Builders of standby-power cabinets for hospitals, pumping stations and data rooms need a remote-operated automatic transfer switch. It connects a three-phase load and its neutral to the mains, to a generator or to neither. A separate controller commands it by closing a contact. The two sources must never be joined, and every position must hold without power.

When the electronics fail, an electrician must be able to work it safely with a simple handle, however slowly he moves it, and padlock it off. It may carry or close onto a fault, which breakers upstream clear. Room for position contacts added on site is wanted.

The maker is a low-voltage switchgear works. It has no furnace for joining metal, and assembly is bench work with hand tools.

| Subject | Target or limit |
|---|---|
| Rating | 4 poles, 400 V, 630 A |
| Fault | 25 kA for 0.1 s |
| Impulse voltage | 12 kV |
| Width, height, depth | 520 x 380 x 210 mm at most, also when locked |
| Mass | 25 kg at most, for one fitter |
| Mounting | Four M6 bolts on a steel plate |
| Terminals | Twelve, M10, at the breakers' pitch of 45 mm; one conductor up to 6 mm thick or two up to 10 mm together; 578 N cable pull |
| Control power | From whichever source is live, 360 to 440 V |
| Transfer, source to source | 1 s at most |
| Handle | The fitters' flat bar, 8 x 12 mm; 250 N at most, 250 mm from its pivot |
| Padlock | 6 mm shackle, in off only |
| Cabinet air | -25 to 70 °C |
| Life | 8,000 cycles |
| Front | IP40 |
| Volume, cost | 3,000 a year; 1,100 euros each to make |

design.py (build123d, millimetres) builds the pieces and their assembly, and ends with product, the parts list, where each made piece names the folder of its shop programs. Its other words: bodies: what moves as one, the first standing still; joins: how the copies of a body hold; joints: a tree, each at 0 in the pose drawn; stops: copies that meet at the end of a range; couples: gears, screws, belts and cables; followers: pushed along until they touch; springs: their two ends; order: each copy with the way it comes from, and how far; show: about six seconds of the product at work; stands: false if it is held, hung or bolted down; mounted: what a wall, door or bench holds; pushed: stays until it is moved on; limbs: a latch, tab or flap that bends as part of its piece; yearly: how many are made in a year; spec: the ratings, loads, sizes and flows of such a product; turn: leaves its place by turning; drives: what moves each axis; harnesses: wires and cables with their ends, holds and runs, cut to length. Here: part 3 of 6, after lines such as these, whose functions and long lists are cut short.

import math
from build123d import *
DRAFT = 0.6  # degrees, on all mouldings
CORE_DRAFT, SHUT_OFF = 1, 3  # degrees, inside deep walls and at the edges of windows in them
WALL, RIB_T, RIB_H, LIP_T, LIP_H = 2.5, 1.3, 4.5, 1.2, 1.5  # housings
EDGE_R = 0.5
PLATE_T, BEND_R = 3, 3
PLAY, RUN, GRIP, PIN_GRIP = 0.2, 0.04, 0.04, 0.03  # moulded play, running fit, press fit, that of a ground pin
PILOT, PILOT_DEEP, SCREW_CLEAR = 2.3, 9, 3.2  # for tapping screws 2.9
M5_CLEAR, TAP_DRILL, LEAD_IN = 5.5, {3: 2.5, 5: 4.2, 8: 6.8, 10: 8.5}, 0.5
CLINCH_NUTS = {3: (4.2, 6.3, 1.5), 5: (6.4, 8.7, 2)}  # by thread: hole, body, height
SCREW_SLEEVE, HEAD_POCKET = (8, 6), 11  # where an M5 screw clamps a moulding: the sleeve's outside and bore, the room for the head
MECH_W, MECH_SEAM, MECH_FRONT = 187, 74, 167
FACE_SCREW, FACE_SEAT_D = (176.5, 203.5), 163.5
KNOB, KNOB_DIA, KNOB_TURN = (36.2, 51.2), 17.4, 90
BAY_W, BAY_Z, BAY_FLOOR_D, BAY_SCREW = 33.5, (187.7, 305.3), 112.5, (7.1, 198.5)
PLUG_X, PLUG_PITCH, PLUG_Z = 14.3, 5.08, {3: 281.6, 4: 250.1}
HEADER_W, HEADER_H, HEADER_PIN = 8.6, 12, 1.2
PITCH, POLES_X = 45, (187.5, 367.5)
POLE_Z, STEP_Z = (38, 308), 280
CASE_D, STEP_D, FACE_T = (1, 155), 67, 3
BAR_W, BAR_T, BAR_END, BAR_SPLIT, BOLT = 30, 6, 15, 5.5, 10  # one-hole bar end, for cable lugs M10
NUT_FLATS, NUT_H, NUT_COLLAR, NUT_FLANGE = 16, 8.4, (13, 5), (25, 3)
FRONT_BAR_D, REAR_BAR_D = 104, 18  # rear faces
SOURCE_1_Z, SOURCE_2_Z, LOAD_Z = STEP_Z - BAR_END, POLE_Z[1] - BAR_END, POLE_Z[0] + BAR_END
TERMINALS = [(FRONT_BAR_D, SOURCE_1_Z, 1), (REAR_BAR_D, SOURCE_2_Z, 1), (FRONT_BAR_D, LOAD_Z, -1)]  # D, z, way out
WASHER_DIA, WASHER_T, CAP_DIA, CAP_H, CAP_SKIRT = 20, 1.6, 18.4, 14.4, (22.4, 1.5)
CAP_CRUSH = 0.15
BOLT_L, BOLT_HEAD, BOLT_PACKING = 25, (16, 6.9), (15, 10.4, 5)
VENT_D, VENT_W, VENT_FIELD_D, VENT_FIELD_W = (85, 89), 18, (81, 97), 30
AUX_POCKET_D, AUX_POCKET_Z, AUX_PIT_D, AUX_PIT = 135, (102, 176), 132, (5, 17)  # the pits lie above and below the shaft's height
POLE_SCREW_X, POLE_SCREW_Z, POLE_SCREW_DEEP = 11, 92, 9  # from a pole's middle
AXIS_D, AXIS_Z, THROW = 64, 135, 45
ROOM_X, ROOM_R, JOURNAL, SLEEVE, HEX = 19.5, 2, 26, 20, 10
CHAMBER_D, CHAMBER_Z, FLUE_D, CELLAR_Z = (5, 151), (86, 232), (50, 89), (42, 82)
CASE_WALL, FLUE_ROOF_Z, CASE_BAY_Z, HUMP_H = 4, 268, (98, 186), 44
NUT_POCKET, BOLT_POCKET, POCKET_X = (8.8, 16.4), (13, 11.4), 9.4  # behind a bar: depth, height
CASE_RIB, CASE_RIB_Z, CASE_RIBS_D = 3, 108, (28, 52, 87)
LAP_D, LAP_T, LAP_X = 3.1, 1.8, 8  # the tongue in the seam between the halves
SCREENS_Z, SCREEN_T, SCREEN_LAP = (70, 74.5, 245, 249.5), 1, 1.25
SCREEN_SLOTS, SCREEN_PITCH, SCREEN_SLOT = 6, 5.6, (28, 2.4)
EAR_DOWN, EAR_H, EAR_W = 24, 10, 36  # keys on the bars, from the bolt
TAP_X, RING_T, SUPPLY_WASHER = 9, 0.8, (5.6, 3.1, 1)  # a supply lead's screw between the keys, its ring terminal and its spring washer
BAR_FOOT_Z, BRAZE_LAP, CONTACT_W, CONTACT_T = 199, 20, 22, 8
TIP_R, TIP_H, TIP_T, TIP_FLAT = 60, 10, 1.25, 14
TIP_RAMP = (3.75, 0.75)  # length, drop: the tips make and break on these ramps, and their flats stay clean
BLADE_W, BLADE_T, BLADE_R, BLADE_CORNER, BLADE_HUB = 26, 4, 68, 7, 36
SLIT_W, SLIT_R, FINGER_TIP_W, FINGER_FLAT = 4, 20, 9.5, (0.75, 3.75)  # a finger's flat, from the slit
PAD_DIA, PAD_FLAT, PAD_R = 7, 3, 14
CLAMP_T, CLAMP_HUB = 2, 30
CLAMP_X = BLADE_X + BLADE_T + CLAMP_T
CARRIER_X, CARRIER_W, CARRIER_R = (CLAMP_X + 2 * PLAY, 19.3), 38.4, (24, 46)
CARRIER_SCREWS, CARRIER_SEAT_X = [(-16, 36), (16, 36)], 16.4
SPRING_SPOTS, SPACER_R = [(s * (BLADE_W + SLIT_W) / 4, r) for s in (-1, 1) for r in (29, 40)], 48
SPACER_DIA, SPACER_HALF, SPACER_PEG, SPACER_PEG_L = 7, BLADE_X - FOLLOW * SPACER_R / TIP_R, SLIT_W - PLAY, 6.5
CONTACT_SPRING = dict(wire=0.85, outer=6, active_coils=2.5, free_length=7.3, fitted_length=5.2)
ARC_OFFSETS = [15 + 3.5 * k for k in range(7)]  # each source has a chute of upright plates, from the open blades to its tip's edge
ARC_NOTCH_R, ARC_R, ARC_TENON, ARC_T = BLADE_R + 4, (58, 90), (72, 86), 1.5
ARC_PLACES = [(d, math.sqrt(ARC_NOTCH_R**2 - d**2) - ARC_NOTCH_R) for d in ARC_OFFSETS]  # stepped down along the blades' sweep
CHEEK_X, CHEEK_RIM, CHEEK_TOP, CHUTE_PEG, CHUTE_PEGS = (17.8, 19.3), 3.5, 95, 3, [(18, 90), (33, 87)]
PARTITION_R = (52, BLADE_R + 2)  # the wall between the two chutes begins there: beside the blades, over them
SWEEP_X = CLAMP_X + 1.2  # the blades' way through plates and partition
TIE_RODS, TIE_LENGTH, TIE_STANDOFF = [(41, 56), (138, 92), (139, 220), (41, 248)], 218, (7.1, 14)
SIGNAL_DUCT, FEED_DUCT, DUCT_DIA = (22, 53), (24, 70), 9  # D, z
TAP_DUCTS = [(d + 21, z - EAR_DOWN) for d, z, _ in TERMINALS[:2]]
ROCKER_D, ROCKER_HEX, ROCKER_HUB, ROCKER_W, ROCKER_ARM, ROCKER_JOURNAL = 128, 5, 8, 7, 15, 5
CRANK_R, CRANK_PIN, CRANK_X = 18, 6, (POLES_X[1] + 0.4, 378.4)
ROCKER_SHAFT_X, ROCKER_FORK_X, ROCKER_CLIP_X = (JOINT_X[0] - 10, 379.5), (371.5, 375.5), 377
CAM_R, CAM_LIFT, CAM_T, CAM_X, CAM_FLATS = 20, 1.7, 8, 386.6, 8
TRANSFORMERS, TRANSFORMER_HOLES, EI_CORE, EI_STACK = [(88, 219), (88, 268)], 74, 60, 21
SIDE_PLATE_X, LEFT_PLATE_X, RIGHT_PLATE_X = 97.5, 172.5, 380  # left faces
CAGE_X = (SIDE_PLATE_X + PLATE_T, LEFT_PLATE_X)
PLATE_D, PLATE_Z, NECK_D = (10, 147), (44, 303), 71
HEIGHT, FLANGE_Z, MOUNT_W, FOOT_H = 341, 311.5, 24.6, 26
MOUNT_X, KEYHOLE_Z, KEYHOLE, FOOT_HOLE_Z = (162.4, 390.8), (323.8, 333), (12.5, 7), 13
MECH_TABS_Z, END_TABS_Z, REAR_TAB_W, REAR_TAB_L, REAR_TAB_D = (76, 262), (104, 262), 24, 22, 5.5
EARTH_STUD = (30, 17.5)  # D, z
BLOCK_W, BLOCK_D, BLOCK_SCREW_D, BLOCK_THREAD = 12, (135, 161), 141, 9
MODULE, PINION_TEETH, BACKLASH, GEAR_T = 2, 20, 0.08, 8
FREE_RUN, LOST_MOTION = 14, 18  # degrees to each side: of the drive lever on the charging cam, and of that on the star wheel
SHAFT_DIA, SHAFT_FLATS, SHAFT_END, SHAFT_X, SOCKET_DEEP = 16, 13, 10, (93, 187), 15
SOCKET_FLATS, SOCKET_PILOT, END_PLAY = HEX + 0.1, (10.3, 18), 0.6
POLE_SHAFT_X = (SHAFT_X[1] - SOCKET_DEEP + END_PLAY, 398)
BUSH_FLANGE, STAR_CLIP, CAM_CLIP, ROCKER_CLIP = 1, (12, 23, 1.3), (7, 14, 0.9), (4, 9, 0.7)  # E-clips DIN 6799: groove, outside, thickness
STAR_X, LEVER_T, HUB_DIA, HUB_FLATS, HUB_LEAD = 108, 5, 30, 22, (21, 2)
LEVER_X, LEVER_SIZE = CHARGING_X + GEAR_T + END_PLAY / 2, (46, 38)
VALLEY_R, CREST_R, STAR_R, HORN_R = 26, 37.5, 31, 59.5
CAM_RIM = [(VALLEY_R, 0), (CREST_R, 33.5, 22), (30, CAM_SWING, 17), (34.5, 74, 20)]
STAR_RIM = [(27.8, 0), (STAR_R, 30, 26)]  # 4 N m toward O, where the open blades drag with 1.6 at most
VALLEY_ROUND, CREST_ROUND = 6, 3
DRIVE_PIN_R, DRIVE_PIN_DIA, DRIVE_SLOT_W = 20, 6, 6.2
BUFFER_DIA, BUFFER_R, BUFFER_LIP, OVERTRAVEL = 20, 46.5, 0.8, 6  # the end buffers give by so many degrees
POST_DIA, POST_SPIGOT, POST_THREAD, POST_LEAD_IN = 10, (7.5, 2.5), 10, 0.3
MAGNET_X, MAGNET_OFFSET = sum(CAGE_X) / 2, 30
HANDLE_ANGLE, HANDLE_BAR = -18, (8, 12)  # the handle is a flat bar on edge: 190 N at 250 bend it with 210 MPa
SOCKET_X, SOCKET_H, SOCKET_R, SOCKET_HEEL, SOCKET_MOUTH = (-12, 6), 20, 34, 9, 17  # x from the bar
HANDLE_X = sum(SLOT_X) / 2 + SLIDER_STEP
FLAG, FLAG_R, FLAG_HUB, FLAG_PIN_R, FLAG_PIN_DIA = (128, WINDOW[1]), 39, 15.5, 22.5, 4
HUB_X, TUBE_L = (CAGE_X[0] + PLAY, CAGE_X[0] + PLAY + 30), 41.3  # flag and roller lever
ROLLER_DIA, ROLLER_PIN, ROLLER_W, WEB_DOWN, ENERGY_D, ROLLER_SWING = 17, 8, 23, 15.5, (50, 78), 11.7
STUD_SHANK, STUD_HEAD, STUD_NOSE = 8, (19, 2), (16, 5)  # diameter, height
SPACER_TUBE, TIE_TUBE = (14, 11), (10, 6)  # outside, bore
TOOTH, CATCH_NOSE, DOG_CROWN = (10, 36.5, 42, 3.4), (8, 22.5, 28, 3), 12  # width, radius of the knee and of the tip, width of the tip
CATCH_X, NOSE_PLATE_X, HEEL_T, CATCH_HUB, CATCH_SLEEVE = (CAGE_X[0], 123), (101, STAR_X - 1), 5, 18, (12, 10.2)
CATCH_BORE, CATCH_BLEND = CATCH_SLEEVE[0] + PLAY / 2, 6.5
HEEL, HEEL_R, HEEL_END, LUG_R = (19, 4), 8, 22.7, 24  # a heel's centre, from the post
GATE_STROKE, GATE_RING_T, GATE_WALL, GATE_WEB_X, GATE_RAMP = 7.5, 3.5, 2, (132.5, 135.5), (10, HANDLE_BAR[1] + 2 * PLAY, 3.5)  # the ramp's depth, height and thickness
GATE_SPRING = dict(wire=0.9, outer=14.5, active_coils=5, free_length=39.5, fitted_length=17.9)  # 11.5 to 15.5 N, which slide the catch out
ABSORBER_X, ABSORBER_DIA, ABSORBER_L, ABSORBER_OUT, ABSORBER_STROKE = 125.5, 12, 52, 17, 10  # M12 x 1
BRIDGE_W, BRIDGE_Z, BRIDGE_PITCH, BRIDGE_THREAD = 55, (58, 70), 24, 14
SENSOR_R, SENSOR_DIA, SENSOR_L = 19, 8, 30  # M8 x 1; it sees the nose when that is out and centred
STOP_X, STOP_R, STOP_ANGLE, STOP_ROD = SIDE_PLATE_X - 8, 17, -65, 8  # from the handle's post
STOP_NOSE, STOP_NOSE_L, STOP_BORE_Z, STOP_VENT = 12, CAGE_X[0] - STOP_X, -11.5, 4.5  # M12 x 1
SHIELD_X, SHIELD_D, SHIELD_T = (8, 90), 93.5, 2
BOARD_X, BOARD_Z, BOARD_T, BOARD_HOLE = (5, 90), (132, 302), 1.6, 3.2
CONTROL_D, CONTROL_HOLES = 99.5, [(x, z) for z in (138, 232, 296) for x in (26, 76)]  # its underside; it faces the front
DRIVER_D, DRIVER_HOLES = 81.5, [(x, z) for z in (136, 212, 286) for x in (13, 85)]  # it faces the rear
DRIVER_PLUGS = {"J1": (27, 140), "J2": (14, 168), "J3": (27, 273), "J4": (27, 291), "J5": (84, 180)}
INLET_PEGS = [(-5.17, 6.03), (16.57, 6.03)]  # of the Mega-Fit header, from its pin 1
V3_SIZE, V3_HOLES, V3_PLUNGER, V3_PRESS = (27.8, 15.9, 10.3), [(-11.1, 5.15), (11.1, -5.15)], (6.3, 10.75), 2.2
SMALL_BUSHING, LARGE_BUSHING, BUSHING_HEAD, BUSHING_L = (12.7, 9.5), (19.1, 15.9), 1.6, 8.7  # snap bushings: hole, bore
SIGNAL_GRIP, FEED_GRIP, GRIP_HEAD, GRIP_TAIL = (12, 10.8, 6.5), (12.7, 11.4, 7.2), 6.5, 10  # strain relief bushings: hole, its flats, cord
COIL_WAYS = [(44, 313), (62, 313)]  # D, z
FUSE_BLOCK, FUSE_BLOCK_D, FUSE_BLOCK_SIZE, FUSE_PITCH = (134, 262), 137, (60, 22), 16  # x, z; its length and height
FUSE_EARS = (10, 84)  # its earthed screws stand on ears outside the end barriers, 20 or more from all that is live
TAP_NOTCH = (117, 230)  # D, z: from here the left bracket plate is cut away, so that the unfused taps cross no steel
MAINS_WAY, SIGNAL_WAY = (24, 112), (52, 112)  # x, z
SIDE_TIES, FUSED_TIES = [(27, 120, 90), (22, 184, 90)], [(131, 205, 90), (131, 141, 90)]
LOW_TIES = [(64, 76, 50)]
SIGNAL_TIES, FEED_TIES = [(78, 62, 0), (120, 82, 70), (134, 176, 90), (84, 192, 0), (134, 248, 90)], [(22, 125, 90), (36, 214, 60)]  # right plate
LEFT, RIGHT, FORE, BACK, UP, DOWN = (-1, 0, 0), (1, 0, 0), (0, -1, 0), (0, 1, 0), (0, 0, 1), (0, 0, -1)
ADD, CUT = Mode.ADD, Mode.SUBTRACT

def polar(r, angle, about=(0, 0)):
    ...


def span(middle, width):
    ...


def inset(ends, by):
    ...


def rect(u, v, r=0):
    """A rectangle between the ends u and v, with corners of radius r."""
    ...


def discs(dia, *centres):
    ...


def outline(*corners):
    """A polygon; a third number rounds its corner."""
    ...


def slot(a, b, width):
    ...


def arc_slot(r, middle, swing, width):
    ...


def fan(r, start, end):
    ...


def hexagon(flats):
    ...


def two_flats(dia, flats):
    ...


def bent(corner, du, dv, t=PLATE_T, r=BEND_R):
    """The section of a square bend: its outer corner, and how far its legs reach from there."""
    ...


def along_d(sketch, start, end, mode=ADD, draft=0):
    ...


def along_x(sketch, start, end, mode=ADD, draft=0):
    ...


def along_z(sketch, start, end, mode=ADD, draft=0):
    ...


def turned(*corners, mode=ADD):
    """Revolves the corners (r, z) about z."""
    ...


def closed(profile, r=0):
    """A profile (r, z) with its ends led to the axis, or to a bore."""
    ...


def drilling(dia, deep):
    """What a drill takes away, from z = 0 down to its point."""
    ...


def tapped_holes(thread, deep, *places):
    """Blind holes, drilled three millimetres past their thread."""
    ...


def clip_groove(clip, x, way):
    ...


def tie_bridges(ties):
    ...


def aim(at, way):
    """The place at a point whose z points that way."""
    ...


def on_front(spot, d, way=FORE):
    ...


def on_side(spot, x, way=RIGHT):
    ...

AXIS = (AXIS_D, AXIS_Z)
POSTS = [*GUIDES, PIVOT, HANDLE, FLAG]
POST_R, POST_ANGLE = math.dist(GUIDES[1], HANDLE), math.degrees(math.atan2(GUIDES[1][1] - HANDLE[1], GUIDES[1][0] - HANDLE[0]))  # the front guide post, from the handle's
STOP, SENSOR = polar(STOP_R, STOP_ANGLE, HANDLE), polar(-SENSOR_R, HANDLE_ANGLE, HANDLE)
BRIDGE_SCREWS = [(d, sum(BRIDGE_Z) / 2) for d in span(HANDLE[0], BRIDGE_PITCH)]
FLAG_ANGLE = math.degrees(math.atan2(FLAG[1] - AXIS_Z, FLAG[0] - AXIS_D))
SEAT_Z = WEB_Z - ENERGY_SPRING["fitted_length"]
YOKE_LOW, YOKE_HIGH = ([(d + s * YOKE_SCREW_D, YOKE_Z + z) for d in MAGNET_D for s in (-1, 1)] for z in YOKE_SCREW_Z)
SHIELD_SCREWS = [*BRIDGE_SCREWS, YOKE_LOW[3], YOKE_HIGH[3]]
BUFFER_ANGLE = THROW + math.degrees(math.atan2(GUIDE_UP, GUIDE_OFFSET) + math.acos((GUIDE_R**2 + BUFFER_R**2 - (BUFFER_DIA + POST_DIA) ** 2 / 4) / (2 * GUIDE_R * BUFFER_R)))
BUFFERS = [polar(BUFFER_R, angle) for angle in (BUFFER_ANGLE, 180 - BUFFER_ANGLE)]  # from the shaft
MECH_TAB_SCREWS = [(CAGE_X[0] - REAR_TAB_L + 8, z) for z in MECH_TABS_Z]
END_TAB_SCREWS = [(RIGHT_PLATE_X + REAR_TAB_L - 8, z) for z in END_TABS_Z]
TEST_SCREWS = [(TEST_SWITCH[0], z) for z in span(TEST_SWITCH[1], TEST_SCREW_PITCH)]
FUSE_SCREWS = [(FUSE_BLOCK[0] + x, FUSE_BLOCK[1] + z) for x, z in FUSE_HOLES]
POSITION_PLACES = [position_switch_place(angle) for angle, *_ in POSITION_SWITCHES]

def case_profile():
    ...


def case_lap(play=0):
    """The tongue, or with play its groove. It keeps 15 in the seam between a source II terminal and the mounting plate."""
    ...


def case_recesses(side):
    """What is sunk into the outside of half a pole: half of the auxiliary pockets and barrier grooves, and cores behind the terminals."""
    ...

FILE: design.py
def pole_case(side, drilled=True):
    """Half a pole, parted at x = 0. side is -1 for the left one. Its rooms are."""
    d1, (z0, z1), outer, (flue0, flue1), r = CASE_D[1], POLE_Z, side * PITCH / 2, FLUE_D, ROOM_R
    (back, front), (floor, roof), (bay0, bay1), (hump0, hump1) = CHAMBER_D, CHAMBER_Z, CASE_BAY_Z, span(AXIS_Z, HUMP_H)
    behind, bay_d, hump_d, throat_d = (back, flue0 - CASE_WALL), AUX_PIT_D - CASE_WALL, ROCKER_D - 6 - CASE_WALL, STEP_D + 2 * FACE_T + CASE_WALL

    def room(sketch, deep):
        along_x(sketch, 0, side * deep, CUT, DRAFT)

    with BuildPart() as case:
        along_x(case_profile(), outer, 0, draft=DRAFT)
        # arc chamber with its upper flue, lower flue, duct room and a core behind the upper flue
        room([outline((back, floor), (front, floor), (front, bay0), (bay_d, bay0), (bay_d, hump0, r), (hump_d, hump0, r), (hump_d, hump1, r), (bay_d, hump1, r),
                      (bay_d, bay1, r), (front, bay1, r), (front, roof, r), (flue1, roof, r), (flue1, STEP_Z - CASE_WALL), (throat_d, STEP_Z - CASE_WALL, r),
                      (throat_d, FLUE_ROOF_Z, r), (flue0, FLUE_ROOF_Z, r), (flue0, roof, r), (back, roof)),
              rect(FLUE_D, CELLAR_Z, r), rect(behind, CELLAR_Z, r), rect(behind, (roof + CASE_WALL, SOURCE_2_Z - EAR_DOWN - EAR_H / 2 - CASE_WALL))], ROOM_X)
        # cores beside the auxiliary pockets and the rocker
        room(rect((AUX_PIT_D, front), inset(CASE_BAY_Z, CASE_WALL), r) - discs(2 * ROCKER_HUB, (ROCKER_D, AXIS_Z)), 10)
        room([rect(inset((hump_d, AUX_PIT_D), 3.5), span(AXIS_Z + s * 13, 11), r) for s in (-1, 1)], 13)
        # vents, and the slots of the screens before them
        room([rect(VENT_D, span(STEP_Z, 10)), rect(inset(FLUE_D, 9), span(floor - 2, 6)), *[rect(span(sum(FLUE_D) / 2 + k * 10, 4), span(z0, 10)) for k in (-1, 0, 1)],
              rect((0, back), span(z1, 2.4))], VENT_W / 2)
        room(rect(VENT_FIELD_D, span(STEP_Z, 1.4)), VENT_FIELD_W / 2)
        room([rect(inset(FLUE_D, -SCREEN_LAP - 2 * PLAY), span(z, SCREEN_T + 3 * PLAY)) for z in SCREENS_Z], ROOM_X)
        # ribs on the side wall
        along_x([rect((back - 1, 129), span(CASE_RIB_Z, CASE_RIB)), *[rect(span(d, CASE_RIB), (floor - 1, CASE_RIB_Z)) for d in CASE_RIBS_D],
                 rect((TIE_RODS[2][0], front + 1), span(TIE_RODS[2][1], CASE_RIB)), rect(span(TIE_RODS[2][0], CASE_RIB), (185, roof + 1))],
                side * ROOM_X, side * (BAR_W / 2 + 0.5), draft=DRAFT)
        # at each terminal: lug pocket, nut pocket, room for the bolt's tip, the room of the bar's keys and its slot
        for d, z, way in TERMINALS:
            mouth, keys = (d1, (flue1 + CASE_WALL, front)) if d == FRONT_BAR_D else (STEP_D, behind)
            room(rect((d, mouth + 1), (z - way * 5, z + way * 17)), 18.5)
            room(rect((d, mouth + 1), (z - way * BAR_END, z)), 16)
            room([rect((d - deep, d + 1), span(z, high)) for deep, high in (NUT_POCKET, BOLT_POCKET)], POCKET_X)
            room(rect((d - NUT_FLANGE[1] - 2 * PLAY, d + 1), span(z, NUT_FLANGE[0] + 2 * PLAY)), NUT_FLANGE[0] / 2 + PLAY)
            room(rect(keys, span(z - way * EAR_DOWN, EAR_H + 0.5)), ROOM_X)
            room(rect(span(d + BAR_T / 2, BAR_T + 0.4), (z + way * 17, z - way * 70)), BAR_W / 2 + 0.1)
        along_x([discs(13, *TIE_RODS), rect((139, d1 - 1), span(POLE_SCREW_Z, 14))], side * (ROOM_X + 1), 0, draft=DRAFT)
        # pegs for the two chutes, and the partition between them
        along_x(discs(CHUTE_PEG, *[(AXIS_D + s * d, AXIS_Z + z) for d, z in CHUTE_PEGS for s in (-1, 1)]), side * ROOM_X, side * CHEEK_X[0])
        for start, edge in zip(PARTITION_R, (SWEEP_X, 0)):
            along_x(rect(span(AXIS_D, CASE_RIB), (AXIS_Z + start, SCREENS_Z[2] - 2 * SCREEN_T), 1), side * ROOM_X, side * edge, draft=DRAFT)
        room(outline((STEP_D - 0.35, STEP_Z - 1), (STEP_D - 0.35, STEP_Z - 8.35), (STEP_D + 6.35, STEP_Z - 8.35), (STEP_D + 6.35, STEP_Z - 4.65),
                     (STEP_D + 3.35, STEP_Z - 4.65), (STEP_D + 3.35, z1 + 1), (STEP_D - 0.35, z1 + 1)), PITCH / 2)  # slot for the terminal strip
        room([discs(5.7, *TIE_RODS), discs(ROCKER_HUB + 0.6, (ROCKER_D, AXIS_Z))], PITCH / 2)
        along_x([discs(JOURNAL + PLAY, AXIS), discs(DUCT_DIA, SIGNAL_DUCT, FEED_DUCT, *TAP_DUCTS)], side * ROOM_X, outer, CUT)
        add(case_recesses(side), mode=CUT)
        # the halves lap along the rear wall and over the source II nut, and register at the tie rods
        if side < 0:
            along_x(case_lap(), 0, LAP_X, draft=DRAFT)
            along_x(discs(9, *TIE_RODS) - discs(5.7, *TIE_RODS), 0, 2.5)
        else:
            room(case_lap(PLAY), LAP_X + PLAY)
            along_x(discs(9 + 2 * PLAY, *TIE_RODS), 0, 3, CUT)
            if drilled:
                along_d(discs(PILOT, (POLE_SCREW_X, POLE_SCREW_Z)), d1, d1 - POLE_SCREW_DEEP, CUT)
    return case.part


def make_left_pole_case():
    return pole_case(-1)


def make_right_pole_case():
    return pole_case(1)


def terminal_bar(length):
    """The origin is the bolt hole in its rear face."""
    half, ears = BAR_W / 2, span(-EAR_DOWN, EAR_H)
    side = [(8, BAR_END), (half, 2), (half, ears[1]), (EAR_W / 2, ears[1]), (EAR_W / 2, ears[0]), (half, ears[0]), (half, -length)]
    with BuildPart() as bar:
        along_d(outline(*side, *[(-x, z) for x, z in side[::-1]]), 0, BAR_T)
        along_d([discs(NUT_COLLAR[0] + 1.5 * PLAY) + slot((0, BAR_END), (0, -BAR_END + BAR_SPLIT / 2), BAR_SPLIT),
                 discs(3, (TAP_X, -EAR_DOWN)),  # M3 for a supply lead
                 rect(span(0, CONTACT_T + 0.1), (-length - 1, BRAZE_LAP - length))], 0, BAR_T, CUT)
    return bar.part


def make_front_bar():
    return terminal_bar(SOURCE_1_Z - BAR_FOOT_Z)


def make_rear_bar():
    return terminal_bar(SOURCE_2_Z - BAR_FOOT_Z)


def make_terminal_nut():
    """Its flange spreads the bolt's 25 kN over 290 mm2 of the bar.
    Its collar carries the thread up through the bar; hardened to class 10, it would bear twice that load alone."""
    with BuildPart() as part:
        along_z(hexagon(NUT_FLATS), -NUT_H, 0)
        along_z(discs(NUT_FLANGE[0]), -NUT_FLANGE[1], 0)
        along_z(discs(NUT_COLLAR[0]), 0, NUT_COLLAR[1])
        along_z(discs(BOLT), -NUT_H, NUT_COLLAR[1], CUT)
    return part.part


def make_fixed_contact():
    """The blade that the moving pair grips; its inner edge is the runner that leads the arc up beside its chute. The origin is on the shaft."""
    near, top = FRONT_BAR_D - AXIS_D, BAR_FOOT_Z + BRAZE_LAP - AXIS_Z
    inner, outer = polar(TIP_R - TIP_H / 2 - 1, THROW), polar(TIP_R + 10, THROW)
    heel = polar(CONTACT_W / 2, THROW - 90, outer)
    with BuildPart() as contact:
        along_x(outline(polar(CONTACT_W / 2, THROW + 90, inner), polar(CONTACT_W / 2, THROW - 90, inner), heel, (heel[0], top - 14, 6),
                        (near + BAR_T, top), (near, top), (near, top - 17, 4), (near - 5, top - 25, 4)), *span(0, CONTACT_T))
    return contact.part


def make_load_lug():
    """Joins the load bar to the blades' pivot; the origin is on the shaft."""
    far = FRONT_BAR_D + BAR_T - AXIS_D
    foot = LOAD_Z + SOURCE_1_Z - BAR_FOOT_Z - BRAZE_LAP - AXIS_Z
    with BuildPart() as lug:
        along_x(discs(BLADE_HUB + 2) + outline((7, 12), (far, foot + BRAZE_LAP + 2), (far, foot), (far - 16, foot, 6), (-7, -12)), *span(0, CONTACT_T))
        along_x(discs(SLEEVE + 0.6), *span(0, CONTACT_T), CUT)
    return lug.part


def make_contact_blade():  # slit into two fingers, which share the current
    with BuildPart() as blade:
        along_x(discs(BLADE_HUB) + rect(span(0, BLADE_W), (0, BLADE_R), BLADE_CORNER), 0, BLADE_T)
        along_x([discs(SLEEVE + PLAY), slot((0, SLIT_R), (0, BLADE_R), SLIT_W)], 0, BLADE_T, CUT)
    return blade.part


def make_blade_clamp():  # lies between a blade and its springs; a fault current draws the two clamps of a pole together
    with BuildPart() as clamp:
        along_x(discs(CLAMP_HUB) + rect(span(0, BLADE_W), (0, TIP_R + TIP_H / 2), BLADE_CORNER), 0, CLAMP_T)
        along_x([discs(SLEEVE + PLAY), discs(SLIT_W, (0, SPACER_R))], 0, CLAMP_T, CUT)
    return clamp.part


def make_contact_tip():
    """The fixed one, with a ramp at both ends. Its back is a layer of fine silver, for the braze; tips and pivot pads get contact grease."""
    run, drop = TIP_RAMP
    half = [(TIP_T, TIP_FLAT / 2), (TIP_T - drop, TIP_FLAT / 2 + run), (0, TIP_FLAT / 2 + run)]
    with BuildPart() as tip:
        along_z(outline(*half, *[(x, -y) for x, y in half[::-1]]), *span(0, TIP_H))
    return tip.part


def make_finger_tip():
    """y = 0 at the blade's slit. Its ramp runs out in a nose that takes the arc."""
    (run, drop), (start, end) = TIP_RAMP, FINGER_FLAT
    with BuildPart() as tip:
        along_z(outline((0, 0), (TIP_T - PLAY, 0), (TIP_T, start), (TIP_T, end), (TIP_T - drop, end + run), (TIP_T - drop, FINGER_TIP_W), (0, FINGER_TIP_W)), *span(0, TIP_H))
    return tip.part


def tube(outer, bore, length):
    with BuildPart() as part:
        along_z(discs(outer) - discs(bore), 0, length)
    return part.part


def pivot_pad_profile():
    return [(PAD_DIA / 2, 0), (PAD_DIA / 2, 2 * TIP_T - LEAD_IN), (PAD_FLAT / 2, 2 * TIP_T)]


def make_pivot_pad():  # two on each blade; it rocks on them as the tips wear
    with BuildPart() as pad:
        turned(*closed(pivot_pad_profile()))
    return pad.part


def make_bolt_packing():
    return tube(*BOLT_PACKING)


def blade_spacer_profile():
    half = [(SPACER_PEG / 2 - 0.3, SPACER_HALF + SPACER_PEG_L), (SPACER_PEG / 2, SPACER_HALF + SPACER_PEG_L - LEAD_IN), (SPACER_PEG / 2, SPACER_HALF), (SPACER_DIA / 2, SPACER_HALF)]
    return half + [(r, -z) for r, z in half[::-1]]


def make_blade_spacer():  # keeps the open blades from closing by more than their follow
    with BuildPart() as spacer:
        turned(*closed(blade_spacer_profile()))
    return spacer.part


def carrier_plate(side):
    """The cheek of a carrier, with its journal and four spring pockets."""
    inner, outer = (side * x for x in CARRIER_X)
    half = CARRIER_W / 2
    along_x(outline((-half, -half, half - 1), (half, -half, half - 1), (half, CARRIER_R[1], 2), (-half, CARRIER_R[1], 2)), inner, outer, draft=DRAFT)
    along_x(discs(JOURNAL), outer, side * (PITCH / 2 - PLAY))
    along_x(discs(CONTACT_SPRING["outer"] + 0.5, *SPRING_SPOTS), inner, side * (CLAMP_X + CONTACT_SPRING["fitted_length"]), CUT, DRAFT)


def make_contact_carrier(broached=True):
    inner, end = CARRIER_X[0], PITCH / 2 - PLAY
    with BuildPart() as carrier:
        carrier_plate(-1)
        along_x([rect((s * (BLADE_W / 2 + 0.05), s * (CARRIER_W / 2 - 0.1)), inset(CARRIER_R, 0.1), 2) for s in (-1, 1)], -inner, inner, draft=DRAFT)  # drive the blades
        along_x(discs(SLEEVE), -inner, end, draft=DRAFT)  # insulates the shaft
        for mouth in (-end, end):
            along_x(hexagon(HEX - 3 * PLAY), -inner, mouth, CUT, -DRAFT)
        if broached:
            along_x(hexagon(HEX + PLAY), -end, end, CUT)  # bears on the shaft over its whole length
        along_x(discs(PILOT, *CARRIER_SCREWS), inner, inner - PILOT_DEEP, CUT, DRAFT)
    return carrier.part


def make_carrier_cover():
    with BuildPart() as cover:
        carrier_plate(1)
        along_x(discs(SLEEVE - 0.3), CARRIER_X[0], PITCH / 2, CUT, DRAFT)
        along_x(discs(SCREW_CLEAR, *CARRIER_SCREWS), *CARRIER_X, CUT)
        along_x([slot(spot, (2 * spot[0], spot[1]), 6.4) for spot in CARRIER_SCREWS], CARRIER_X[1], CARRIER_SEAT_X, CUT, DRAFT)
    return cover.part

def make_arc_plate():  # y runs up from the shaft
    side = [(SWEEP_X, ARC_NOTCH_R, 2), (SWEEP_X, ARC_R[0], 1), (CHEEK_X[0], ARC_R[0], 1), (CHEEK_X[0], ARC_TENON[0]), (CHEEK_X[1], ARC_TENON[0]),
            (CHEEK_X[1], ARC_TENON[1]), (CHEEK_X[0], ARC_TENON[1]), (CHEEK_X[0], ARC_R[1], 1)]
    with BuildPart() as plate:
        along_z(outline((0, BLADE_R + 11, 2), *side, *[(-x, *rest) for x, *rest in side[::-1]]), *span(0, ARC_T))
    return plate.part


def make_chute_cheek():  # the origin is on the shaft
    thick, (near, far) = CHEEK_X[1] - CHEEK_X[0], inset((ARC_OFFSETS[0], ARC_OFFSETS[-1]), -CHEEK_RIM)
    high, low = (ARC_TENON[0] + ARC_PLACES[k][1] - CHEEK_RIM for k in (0, -1))
    with BuildPart() as cheek:
        along_x(outline((near, high, 2), (far, low - 1, 2), (far, CHEEK_TOP, 2), (near, CHEEK_TOP, 2)), 0, thick)
        along_x([*[Pos(*place) * rect(span(0, ARC_T), inset(ARC_TENON, PLAY / 4)) for place in ARC_PLACES], discs(CHUTE_PEG + PLAY, *CHUTE_PEGS)], 0, thick, CUT)
    return cheek.part


def make_vent_screen():
    """Cools the arc's gas. Two lie behind each other, turned so that their slots are staggered."""
    slots = [(k - (SCREEN_SLOTS - 1) / 2 + 0.25) * SCREEN_PITCH for k in range(SCREEN_SLOTS)]
    with BuildPart() as screen:
        along_z(rect(span(0, 2 * (ROOM_X - PLAY)), span(0, FLUE_D[1] - FLUE_D[0] + 2 * SCREEN_LAP), 1), *span(0, SCREEN_T))
        along_z([slot(*[(x, y) for x in span(0, SCREEN_SLOT[0])], SCREEN_SLOT[1]) for y in slots], *span(0, SCREEN_T), CUT)
    return screen.part


def make_bolt_cap():
    """The smooth dome on a terminal bolt; it pulls off for the key."""
    r, skirt, rim = CAP_DIA / 2, CAP_SKIRT[0] / 2, CAP_H - 1.5
    with BuildPart() as cap:
        with BuildSketch(Plane.XZ):
            with BuildLine():
                Polyline((0, CAP_H), (0, 0), (r, 0), (r - 0.15, rim))
                RadiusArc((r - 0.15, rim), (0, CAP_H), -28.1)
            make_face()
        revolve(axis=Axis.Z)
        fillet(cap.edges().filter_by(GeomType.CIRCLE).filter_by_position(Axis.Z, rim - 0.1, rim + 0.1), 0.8)
        turned(*closed([(skirt, 0), (skirt - 0.1, CAP_SKIRT[1], EDGE_R), (r - 1, CAP_SKIRT[1] + 1)]))
        turned((0, 0), (8.2, 0), (8.05, rim - 0.9, 0.5), (3, CAP_H - 1.5), (0, CAP_H - 1.5), mode=CUT)
        # six ribs that crush on the bolt's head
        rib = Plane.XZ * outline((8.4, 0.5), (8 - CAP_CRUSH + 0.1, 2.5), (8 - CAP_CRUSH, rim - 0.4), (8.4, rim - 0.4))
        with PolarLocations(0, 6):
            add(Solid.extrude(rib.face().moved(Pos(0, -0.5)), (0, 1, 0)))
    return cap.part


def make_pole_shaft():
    shoulder = RIGHT_PLATE_X - BUSH_FLANGE - END_PLAY
    with BuildPart() as shaft:
        along_x(discs(HEX + 2), POLE_SHAFT_X[0], shoulder)
        chamfer(shaft.edges().group_by(Axis.X)[0], 1.5)
        along_x(hexagon(HEX), POLE_SHAFT_X[0], shoulder, Mode.INTERSECT)
        along_x(discs(SHAFT_END - RUN), shoulder, POLE_SHAFT_X[1])
        chamfer(shaft.edges().group_by(Axis.X)[-1], LEAD_IN)
        along_x([rect((s * CAM_FLATS / 2, s * HEX), span(0, HEX)) for s in (-1, 1)], CAM_X, POLE_SHAFT_X[1], CUT)
        clip_groove(CAM_CLIP, CAM_X + CAM_T, 1)
    return shaft.part


def rocker_hub(parting, ends):
    """A journal on each side of the parting, with the hexagon bore narrowest there."""
    for end in ends:
        along_x(discs(ROCKER_HUB), parting, end, draft=DRAFT)
    for end in ends:
        along_x(hexagon(ROCKER_HEX + PLAY / 2), parting, end, CUT, -DRAFT)


def make_auxiliary_rocker():
    """Its lower pad presses a contact block at source I, its upper one at source II. Behind the pads it is."""
    pad = ROCKER_HUB / 2
    half = [(-2, ROCKER_ARM, 1), (pad, ROCKER_ARM, 1.5), (pad, ROCKER_ARM - 6, 1.5), (2, ROCKER_ARM - 8)]
    with BuildPart() as rocker:
        for side in span(0, ROCKER_W):
            along_x(outline(*half, *[(d, -z, *r) for d, z, *r in half[::-1]]), 0, side, draft=DRAFT)
            along_x(discs(2.4, *[(1, z) for z in span(0, 2 * ROCKER_ARM - 6.4)]), side, side / 4, CUT, DRAFT)
        rocker_hub(0, span(0, ROCKER_W + 2 * ROCKER_JOURNAL))
    return rocker.part


def make_rocker_fork():
    reach, start = ROCKER_D - AXIS_D - CRANK_R, ROCKER_FORK_X[0]
    half = [(5.5, 6.5, 4), (-reach - 9, 6.5, 2)]
    with BuildPart() as lever:
        along_x(outline(*half, *[(d, -z, *r) for d, z, *r in half[::-1]]), *ROCKER_FORK_X, draft=DRAFT)
        along_x(slot((-reach + 1, 0), (-reach - 20, 0), CRANK_PIN + 3 * PLAY), *ROCKER_FORK_X, CUT, -DRAFT)
        along_x(slot((-10, 0), (10 - reach, 0), 6), ROCKER_FORK_X[1], start + 2, CUT, DRAFT)
        rocker_hub(start, (POLES_X[1] - ROCKER_W / 2 - ROCKER_JOURNAL, ROCKER_CLIP_X))
    return lever.part


def make_rocker_crank():
    start, face = CRANK_X[0], ROCKER_FORK_X[0] - 0.5
    with BuildPart() as crank:
        along_x(slot((0, 0), (CRANK_R - 3, 0), HEX + 7), start, face, draft=DRAFT)
        along_x(discs(HEX + 6), face, CRANK_X[1], draft=DRAFT)
        along_x(discs(CRANK_PIN, (CRANK_R, 0)), face, ROCKER_FORK_X[1] + 1, draft=DRAFT)
        along_x(discs(CRANK_PIN - 3.5, (CRANK_R, 0)), start, ROCKER_FORK_X[1] - 1, CUT, DRAFT)
        along_x(hexagon(SOCKET_FLATS), *CRANK_X, CUT, -DRAFT)
    return crank.part


def make_rocker_shaft():
    with BuildPart() as shaft:
        along_x(hexagon(ROCKER_HEX), *ROCKER_SHAFT_X)
        clip_groove(ROCKER_CLIP, ROCKER_CLIP_X, 1)
    return shaft.part


# ---------------------------------------------------------------- frame

def rear_tabs(face, way, screws):
    """Two tabs, bent from a plate's rear edge, that a base is screwed to."""
    for _, z in screws:
        along_x(rect((0, REAR_TAB_D + 8), span(z, REAR_TAB_W + 2 * PLATE_T)), face, face + way * PLATE_T, CUT)
        along_z(bent((face, -REAR_TAB_D), way * REAR_TAB_L, -9), *span(z, REAR_TAB_W))
    along_d(discs(CLINCH_NUTS[5][0], *screws), REAR_TAB_D, REAR_TAB_D + PLATE_T, CUT)


def bracket_plate(x, way, middle):
    """A plate beside the poles, whose ends leave the housing and are bent that way into mounting ears."""
    (d0, d1), (z0, z1), thick = PLATE_D, PLATE_Z, (x, x + PLATE_T)
    face, reach = thick[way < 0], PLATE_T + BEND_R
    tip = middle + way * MOUNT_W / 2
    along_x(outline((reach + 1, 0), (30, 0, 2), (NECK_D, 23, 2), (NECK_D, z0), (d1, z0, 5), (d1, z1, 5), (NECK_D, z1), (NECK_D, FLANGE_Z - reach - 1),
                    (d0, FLANGE_Z - reach - 1), (d0, FOOT_H), (reach + 1, FOOT_H)), *thick)
    # top flange, and the keyhole ear bent up from it
    along_d(bent((face, FLANGE_Z), tip - face, -8), d0, NECK_D)
    along_x(bent((0, FLANGE_Z - PLATE_T), d0 + 1, 8), face + way * reach, tip)
    along_d(outline((tip, FLANGE_Z + BEND_R), (tip, HEIGHT, 3), (tip - way * MOUNT_W, HEIGHT, 3), (tip - way * MOUNT_W, FLANGE_Z + BEND_R, 3)), 0, PLATE_T)
    along_d(discs(KEYHOLE[0], (middle, KEYHOLE_Z[0])) + slot(*[(middle, z) for z in KEYHOLE_Z], KEYHOLE[1]), 0, PLATE_T, CUT)
    # lower ear
    along_z(bent((face, 0), way * 8, -8), 0, FOOT_H)
    along_d(outline((face + way * 7, 0), (tip, 0, 3), (tip, FOOT_H, 3), (face + way * 7, FOOT_H)), 0, PLATE_T)
    along_d(discs(KEYHOLE[1], (middle, FOOT_HOLE_Z)), 0, PLATE_T, CUT)


def make_left_bracket_plate():
    with BuildPart() as plate:
        bracket_plate(LEFT_PLATE_X, -1, MOUNT_X[0])
        along_x([discs(SHAFT_DIA + 2, AXIS), discs(TIE_STANDOFF[0], *TIE_RODS), discs(6, EARTH_STUD), discs(POST_SPIGOT[0], *POSTS),
                 rect((TAP_NOTCH[0], MECH_FRONT), (TAP_NOTCH[1], HEIGHT), 3),
                 *[Pos(*spot) * two_flats(*size[:2]) for spot, size in ((SIGNAL_DUCT, SIGNAL_GRIP), (FEED_DUCT, FEED_GRIP))],
                 discs(M5_CLEAR, *YOKE_LOW, *YOKE_HIGH, *BRIDGE_SCREWS, (BLOCK_SCREW_D, FACE_SCREW[1]))], LEFT_PLATE_X, LEFT_PLATE_X + PLATE_T, CUT)
    return plate.part


def position_screws():
    return [place * Pos(u, v, V3_SIZE[2]) for place in POSITION_PLACES for u, v in V3_HOLES]


def transformer_screws():
    return [(d, z) for middle, z in TRANSFORMERS for d in span(middle, TRANSFORMER_HOLES)]


def make_right_bracket_plate():
    with BuildPart() as plate:
        bracket_plate(RIGHT_PLATE_X, 1, MOUNT_X[1])
        rear_tabs(RIGHT_PLATE_X, 1, END_TAB_SCREWS)
        along_x([discs(SHAFT_END + 2, AXIS), discs(M5_CLEAR, *TIE_RODS), discs(3, *transformer_screws()), *tie_bridges(SIGNAL_TIES + FEED_TIES),
                 discs(SMALL_BUSHING[0] + PLAY / 2, SIGNAL_DUCT, FEED_DUCT),
                 discs(3, *[(-p.position.Y, p.position.Z) for p in position_screws()])], RIGHT_PLATE_X, RIGHT_PLATE_X + PLATE_T, CUT)
    return plate.part


def make_side_plate():  # its lower flange seats the energy springs, its front one the fuse block
    thick, seat_d = (SIDE_PLATE_X, CAGE_X[0]), inset(ENERGY_D, -14)
    with BuildPart() as plate:
        along_x(rect((PLATE_D[0], 140), (SEAT_Z + BEND_R + 2, PLATE_Z[1] + 1), 5), *thick)
        along_x([rect((PLATE_D[0], 2 * SIGNAL_DUCT[0] - PLATE_D[0]), span(SIGNAL_DUCT[1], 22), 5),
                 rect(inset([d for d, _ in COIL_WAYS], -11), (PLATE_Z[1] - 5, COIL_WAYS[0][1] + 10), 5)], *thick)
        along_d(bent((SIDE_PLATE_X, SEAT_Z - PLATE_T), 30, 12), *seat_d)
        rear_tabs(CAGE_X[0], -1, MECH_TAB_SCREWS)
        shelf_z = span(FUSE_BLOCK[1], FUSE_EARS[1])
        along_x(rect((FUSE_BLOCK_D - 10, MECH_FRONT), (shelf_z[0] - 2 * PLATE_T, HEIGHT)), *thick, CUT)
        along_z(bent((SIDE_PLATE_X, -FUSE_BLOCK_D), FUSE_BLOCK[0] + 12 - SIDE_PLATE_X, 11), *shelf_z)
        along_d(discs(3, *FUSE_SCREWS), FUSE_BLOCK_D - PLATE_T, FUSE_BLOCK_D, CUT)
        along_x([discs(SHAFT_END + 2, AXIS), discs(STOP_NOSE, STOP), discs(SENSOR_DIA, SENSOR), discs(POST_SPIGOT[0], *POSTS), discs(M5_CLEAR, *YOKE_LOW, *YOKE_HIGH, *BRIDGE_SCREWS),
                 discs(SMALL_BUSHING[0] + PLAY / 2, SIGNAL_DUCT, FEED_DUCT, *COIL_WAYS), *tie_bridges(SIDE_TIES + FUSED_TIES + LOW_TIES)], *thick, CUT)
        along_z(discs(STUD_SHANK, *[(sum(HUB_X) / 2, -d) for d in ENERGY_D]), SEAT_Z - PLATE_T, SEAT_Z, CUT)
    return plate.part


def make_cage_post():  # its spigots set the two plates to each other; z = 0 in its middle
    shoulder = (CAGE_X[1] - CAGE_X[0]) / 2
    end = shoulder + POST_SPIGOT[1]
    with BuildPart() as post:
        along_z(discs(POST_DIA - RUN), -shoulder, shoulder)
        chamfer(post.edges().filter_by(GeomType.CIRCLE), POST_LEAD_IN)
        along_z(discs(POST_SPIGOT[0] - 2 * RUN), -end, end)
        ends = post.edges().group_by(Axis.Z)
        chamfer(ends[0] + ends[-1], LEAD_IN)
        tapped_holes(5, POST_THREAD, aim((0, 0, end), UP), aim((0, 0, -end), DOWN))
    return post.part


def make_spacer_tube():
    return tube(*SPACER_TUBE, TUBE_L)


def make_tie_spacer():
    return tube(*TIE_TUBE, RIGHT_PLATE_X - POLES_X[1])


def make_screw_sleeve():  # takes a screw's preload off the plastic
    return tube(*SCREW_SLEEVE, WALL)


def make_cover_block():  # takes the face screw; the origin is on that screw's axis
    with BuildPart() as block:
        along_d(rect(span(0, BLOCK_W), span(0, BLOCK_W)), *BLOCK_D)
        along_d(rect((-BLOCK_W, LEFT_PLATE_X + PLATE_T - FACE_SCREW[0]), span(0, BLOCK_W)), BLOCK_D[0], PLATE_D[1], CUT)
        tapped_holes(5, BLOCK_THREAD, on_front((0, 0), BLOCK_D[1]))
        along_x(discs(5, (BLOCK_SCREW_D, 0)), *span(0, BLOCK_W), CUT)
    return block.part


def make_board_plate():
    """Carries both boards, as an earthed screen between mains and logic."""
    back, z = SHIELD_D - SHIELD_T, (PLATE_Z[0], PLATE_Z[1] + 1)
    with BuildPart() as plate:
        along_d(outline((SHIELD_X[0], z[0], 4), (SHIELD_X[1], z[0], 4), (SHIELD_X[1], z[1]), (SHIELD_X[0], z[1], 4)), back, SHIELD_D)
        for (d, low), top in zip(SHIELD_SCREWS[1:], (BRIDGE_Z[1] + 2, z[1])):
            along_z(bent((SIDE_PLATE_X, -back), -10, back - d - 8, SHIELD_T, SHIELD_T), low - 12, top)
        along_x(discs(M5_CLEAR, *SHIELD_SCREWS), SIDE_PLATE_X - SHIELD_T, SIDE_PLATE_X, CUT)
        along_d([discs(CLINCH_NUTS[3][0], *CONTROL_HOLES, *DRIVER_HOLES, *TEST_SCREWS), discs(5 + PLAY, KNOB), discs(10, BAY_SCREW),
                 discs(LARGE_BUSHING[0] + PLAY / 2, MAINS_WAY, SIGNAL_WAY)], back, SHIELD_D, CUT)
    return plate.part


def plug_poles(ways):
    return [(k - (ways - 1) / 2) * PLUG_PITCH for k in range(ways)]


def circuit_board(holes, up, peg_dia, pegs):
    """A bare board, notched for the base's tower. Its x is the product's, its y the product's z times up."""
    with BuildPart() as board:
        along_z(rect(BOARD_X, [up * z for z in BOARD_Z], 2), 0, BOARD_T)
        along_z([discs(BOARD_HOLE, *[(x, up * z) for x, z in holes]), rect(span(BOARD_X[0], 16), span(up * BAY_SCREW[1], 11), 2),
                 discs(peg_dia, *[(x, up * z) for x, z in pegs])], 0, BOARD_T, CUT)
    return board.part


def make_control_board():
    return circuit_board(CONTROL_HOLES, 1, HEADER_PIN + PLAY, [(PLUG_X, z + pole) for ways, z in PLUG_Z.items() for pole in plug_poles(ways)])


def make_driver_board():
    x, z = DRIVER_PLUGS["J1"]
    return circuit_board(DRIVER_HOLES, -1, 3, [(x + u, z + v) for u, v in INLET_PEGS])


# ---------------------------------------------------------------- drive

def make_main_shaft():  # its hexagon socket couples it to the pole shaft
    shoulder, seat_end = CAGE_X[0] + BUSH_FLANGE + PLAY, STAR_X + GEAR_T
    with BuildPart() as shaft:
        along_x(discs(SHAFT_END - RUN), SHAFT_X[0], shoulder)
        along_x(hexagon(SHAFT_FLATS + GRIP), shoulder, seat_end)
        along_x(discs(SHAFT_DIA - RUN), seat_end, SHAFT_X[1])
        ends = shaft.edges().group_by(Axis.X)
        chamfer(ends[0] + ends[-1], LEAD_IN)
        clip_groove(STAR_CLIP, STAR_X, -1)
        add(on_side((0, 0), SHAFT_X[1]) * drilling(*SOCKET_PILOT), mode=CUT)
        along_x(hexagon(SOCKET_FLATS), SHAFT_X[1], SHAFT_X[1] - SOCKET_DEEP, CUT)
    return shaft.part


def lobes(rim, top, stock=0):
    """A round with notches below, whose back reaches up to top."""
    steps = range(1 - len(rim), len(rim))
    corners = {k: polar(rim[abs(k)][0] + stock * (abs(k) < steps[-1]), 270 + math.copysign(rim[abs(k)][1], k)) for k in steps}
    with BuildSketch() as sketch:
        with BuildLine():
            for k in steps[1:]:
                RadiusArc(corners[k - 1], corners[k], -rim[max(k, 1 - k)][2])
            ThreePointArc(corners[steps[-1]], (0, top), corners[steps[0]])
        make_face()
        for k, corner in corners.items():
            fillet(sketch.vertices().sort_by_distance(corner)[0], CREST_ROUND if k % 2 else VALLEY_ROUND)
    return sketch.sketch


def dog(width, knee, tip, tip_width):
    """A single tooth with crowned flanks, along the sketch's first axis."""
    half = [(0, width / 2), (knee, width / 2, DOG_CROWN), (tip, tip_width / 2, 1)]
    return outline(*half, *[(u, -v, *r) for u, v, *r in half[::-1]])


def make_star_wheel(stock=0):
    """The roller centres it at O by its notch; elsewhere its rim passes over the roller. Its horn carries the end buffers, and its tooth meets the off catch."""
    mouth, (width, *ends) = BUFFER_ANGLE - math.degrees(math.asin(BUFFER_DIA / (4 * BUFFER_R))), TOOTH
    rim = (lobes(STAR_RIM, STAR_R, stock) + fan(HORN_R, mouth, 180 - mouth) + Rot(0, 0, HANDLE_ANGLE) * dog(width, *[size + stock for size in ends])).face()
    with BuildPart() as star:
        along_x(rim.fillet_2d(CREST_ROUND, rim.vertices().sort_by_distance(polar(STAR_R - width, HANDLE_ANGLE))[:2]), 0, GEAR_T)
        along_x([discs(SHAFT_FLATS) if stock else hexagon(SHAFT_FLATS), discs(BUFFER_DIA, *BUFFERS),
                 discs(DRIVE_PIN_DIA - PIN_GRIP, (DRIVE_PIN_R, 0), (-DRIVE_PIN_R, 0)), discs(FLAG_PIN_DIA - PIN_GRIP, polar(FLAG_PIN_R, FLAG_ANGLE))], 0, GEAR_T, CUT)
    return star.part


def make_end_buffer():  # buttoned into the horn; it strikes a guide post, and z = 0 in its middle
    r, face = BUFFER_DIA / 2, GEAR_T / 2
    half = [(r + BUFFER_LIP, face + BUFFER_LIP), (r + BUFFER_LIP, face), (r, face)]
    with BuildPart() as buffer:
        turned(*closed(half + [(r, -z) for r, z in half[::-1]]))
    return buffer.part


def catch_plates():
    """The outlines of the off catch's two ends: the nose with the tail on which the stop rod bears, and the heels with the lug."""
    nose, tail_r, (heel_d, heel_z) = 180 + HANDLE_ANGLE, STOP_R + STOP_ROD / 2, HEEL
    lug = 2 * POST_ANGLE - nose
    root = polar(CATCH_NOSE[0] / 2, lug + 90)
    back = outline((-HEEL_END, -HEEL_R), (HEEL_END, -HEEL_R), (HEEL_END, heel_z), (*polar(LUG_R, lug), 1), (*polar(LUG_R, lug, root), 1), polar(6, lug, root), (-HEEL_END, heel_z / 2))
    arm = slot((-heel_d, heel_z), HEEL, 2 * HEEL_R) + rect(span(0, 2 * HEEL_END), (heel_z, 2 * LUG_R))
    tail = discs(2 * tail_r) & rect((-CATCH_HUB / 2, STOP_R), (-2 * tail_r, 0))
    plates = [discs(CATCH_HUB) + plate for plate in (Rot(0, 0, nose) * dog(*CATCH_NOSE) + tail, arm & back)]
    return [plate.face().fillet_2d(CATCH_BLEND, [corner for corner in plate.vertices() if corner.center().length < CATCH_HUB / 2 + 1]) for plate in plates]


def make_off_catch():
    """The origin is on its post. One way its nose lands on the front guide post, the other way its lug."""
    nose, heels = catch_plates()
    with BuildPart() as catch:
        along_x(discs(CATCH_HUB), *CATCH_X)
        along_x(nose, *NOSE_PLATE_X)
        along_x(heels, CATCH_X[1] - HEEL_T, CATCH_X[1])
        along_x(discs(CATCH_BORE), *CATCH_X, CUT)
    return catch.part


def make_catch_sleeve():  # catch and gate slide on it, and it holds the handle's socket in place
    return tube(*CATCH_SLEEVE, HANDLE_X + SOCKET_X[0] - PLAY - CAGE_X[0])


def gate_ramp():
    """The corners (x, y) of the face that the handle pushes aside, from its foot."""
    x, d = HANDLE_X + HANDLE_BAR[0] / 2 - GATE_STROKE, SOCKET_R + 1.5
    return [(x, -SOCKET_R - 1), (x, -d), (x + GATE_STROKE + LEAD_IN, -d - GATE_RAMP[0])]


def gate_spring_room():
    with BuildPart() as room:
        along_x(rect((-CATCH_HUB, GATE_SPRING["outer"] / 2 + 4 * PLAY), span(0, 2 * CATCH_HUB)), GATE_WEB_X[1], CATCH_X[1] + GATE_RING_T, draft=SHUT_OFF)
    return room.part


def gate_window():
    with BuildPart() as room:
        along_x(rect((SOCKET_R - 2 * WALL, SOCKET_R + 2 * GATE_RAMP[0]), span(0, GATE_RAMP[1] + 2 * PLAY)), gate_ramp()[0][0], GATE_WEB_X[0], draft=-SHUT_OFF)
    return room.part


def make_handle_gate():
    """It swings with the socket and slides on it, greased. Its ramp covers the socket's mouth, so that the handle can't go in without setting the catch."""
    (left, right), ramp, face, side = GATE_WEB_X, gate_ramp(), SOCKET_R + PLAY, SOCKET_H / 2 + PLAY / 2
    half = [(CATCH_HUB / 2, 6), (face - 10, side + GATE_WALL), (face + GATE_WALL, side + GATE_WALL, GATE_WALL + EDGE_R)]
    web = outline(*half, *[(d, -z, *r) for d, z, *r in half[::-1]])
    with BuildPart() as gate:
        along_x(discs(CATCH_HUB) + rect((0, CATCH_HUB / 2 + 2), span(0, 12)), right, CATCH_X[1], draft=DRAFT)
        add(gate_spring_room(), mode=CUT)
        along_x(discs(CATCH_SLEEVE[0] + 1.5 * PLAY), CATCH_X[1], left, CUT)
        along_x(web, right, left)
        # a channel round the socket's mouth, whose sides stop short of the sector
        along_x((web & rect(span(face, 20), span(0, 2 * SOCKET_H))) - rect((0, face), span(0, 2 * side)), right, ramp[0][0] + GATE_RAMP[2] + 1, draft=DRAFT)
        along_x(rect((0, face), span(0, 2 * SOCKET_H)), ramp[0][0] + 1.5, ramp[-1][0], CUT)
        add(gate_window(), mode=CUT)
        along_z(outline(*ramp, *[(x + GATE_RAMP[2], y) for x, y in ramp[::-1]]), *span(0, GATE_RAMP[1]))
    return gate.part


def make_absorber_bridge():  # between the cage's plates; the origin is in its middle
    half, thick = (CAGE_X[1] - CAGE_X[0]) / 2, span(0, BRIDGE_Z[1] - BRIDGE_Z[0])
    with BuildPart() as bridge:
        along_z(rect((-half, half), span(0, BRIDGE_W)), *thick)
        along_z(discs(ABSORBER_DIA, *[(ABSORBER_X - MAGNET_X, y) for y in span(0, 2 * HEEL[0])]), *thick, CUT)
        tapped_holes(5, BRIDGE_THREAD, *[on_side((d, 0), way[0] * half, way) for way in (LEFT, RIGHT) for d in span(0, BRIDGE_PITCH)])
    return bridge.part


def make_charging_cam(stock=0):
    """It turns freely on the main shaft. Hand or magnet push it up to a crest while the blades stay shut;
    past the crest the springs throw it ahead of the drive lever, and the ends of its slots take the star wheel's pins along."""
    with BuildPart() as cam:
        along_x(lobes(CAM_RIM, VALLEY_R, stock), 0, GEAR_T)
        along_x([discs(SHAFT_DIA), discs(DRIVE_PIN_DIA - PIN_GRIP, (0, DRIVE_PIN_R)), discs(DRIVE_PIN_DIA - (PLAY if stock else PIN_GRIP), (0, -DRIVE_PIN_R)),
                 *[arc_slot(DRIVE_PIN_R, a, LOST_MOTION, DRIVE_SLOT_W - stock) for a in (0, 180)]], 0, GEAR_T, CUT)
    return cam.part


def lever_notch(middle, width):
    """The room of one of the charging cam's pins, open to the rim."""
    ends, out = span(middle, 2 * FREE_RUN), LEVER_SIZE[0]
    return arc_slot(DRIVE_PIN_R, middle, FREE_RUN, width) + [fan(out, *ends) - discs(2 * DRIVE_PIN_R), *[slot(polar(DRIVE_PIN_R, a), polar(out, a), width) for a in ends]]


def make_drive_lever(stock=0):  # the flanks of its notches are the driving faces
    notches = [lever_notch(a, DRIVE_SLOT_W - 2 * stock) for a in (90, 270)]
    with BuildPart() as lever:
        along_x(two_flats(*LEVER_SIZE), 0, LEVER_T)
        along_x([discs(HUB_FLATS - stock) if stock else Rot(0, 0, 30) * hexagon(HUB_FLATS), *notches], 0, LEVER_T, CUT)
    return lever.part
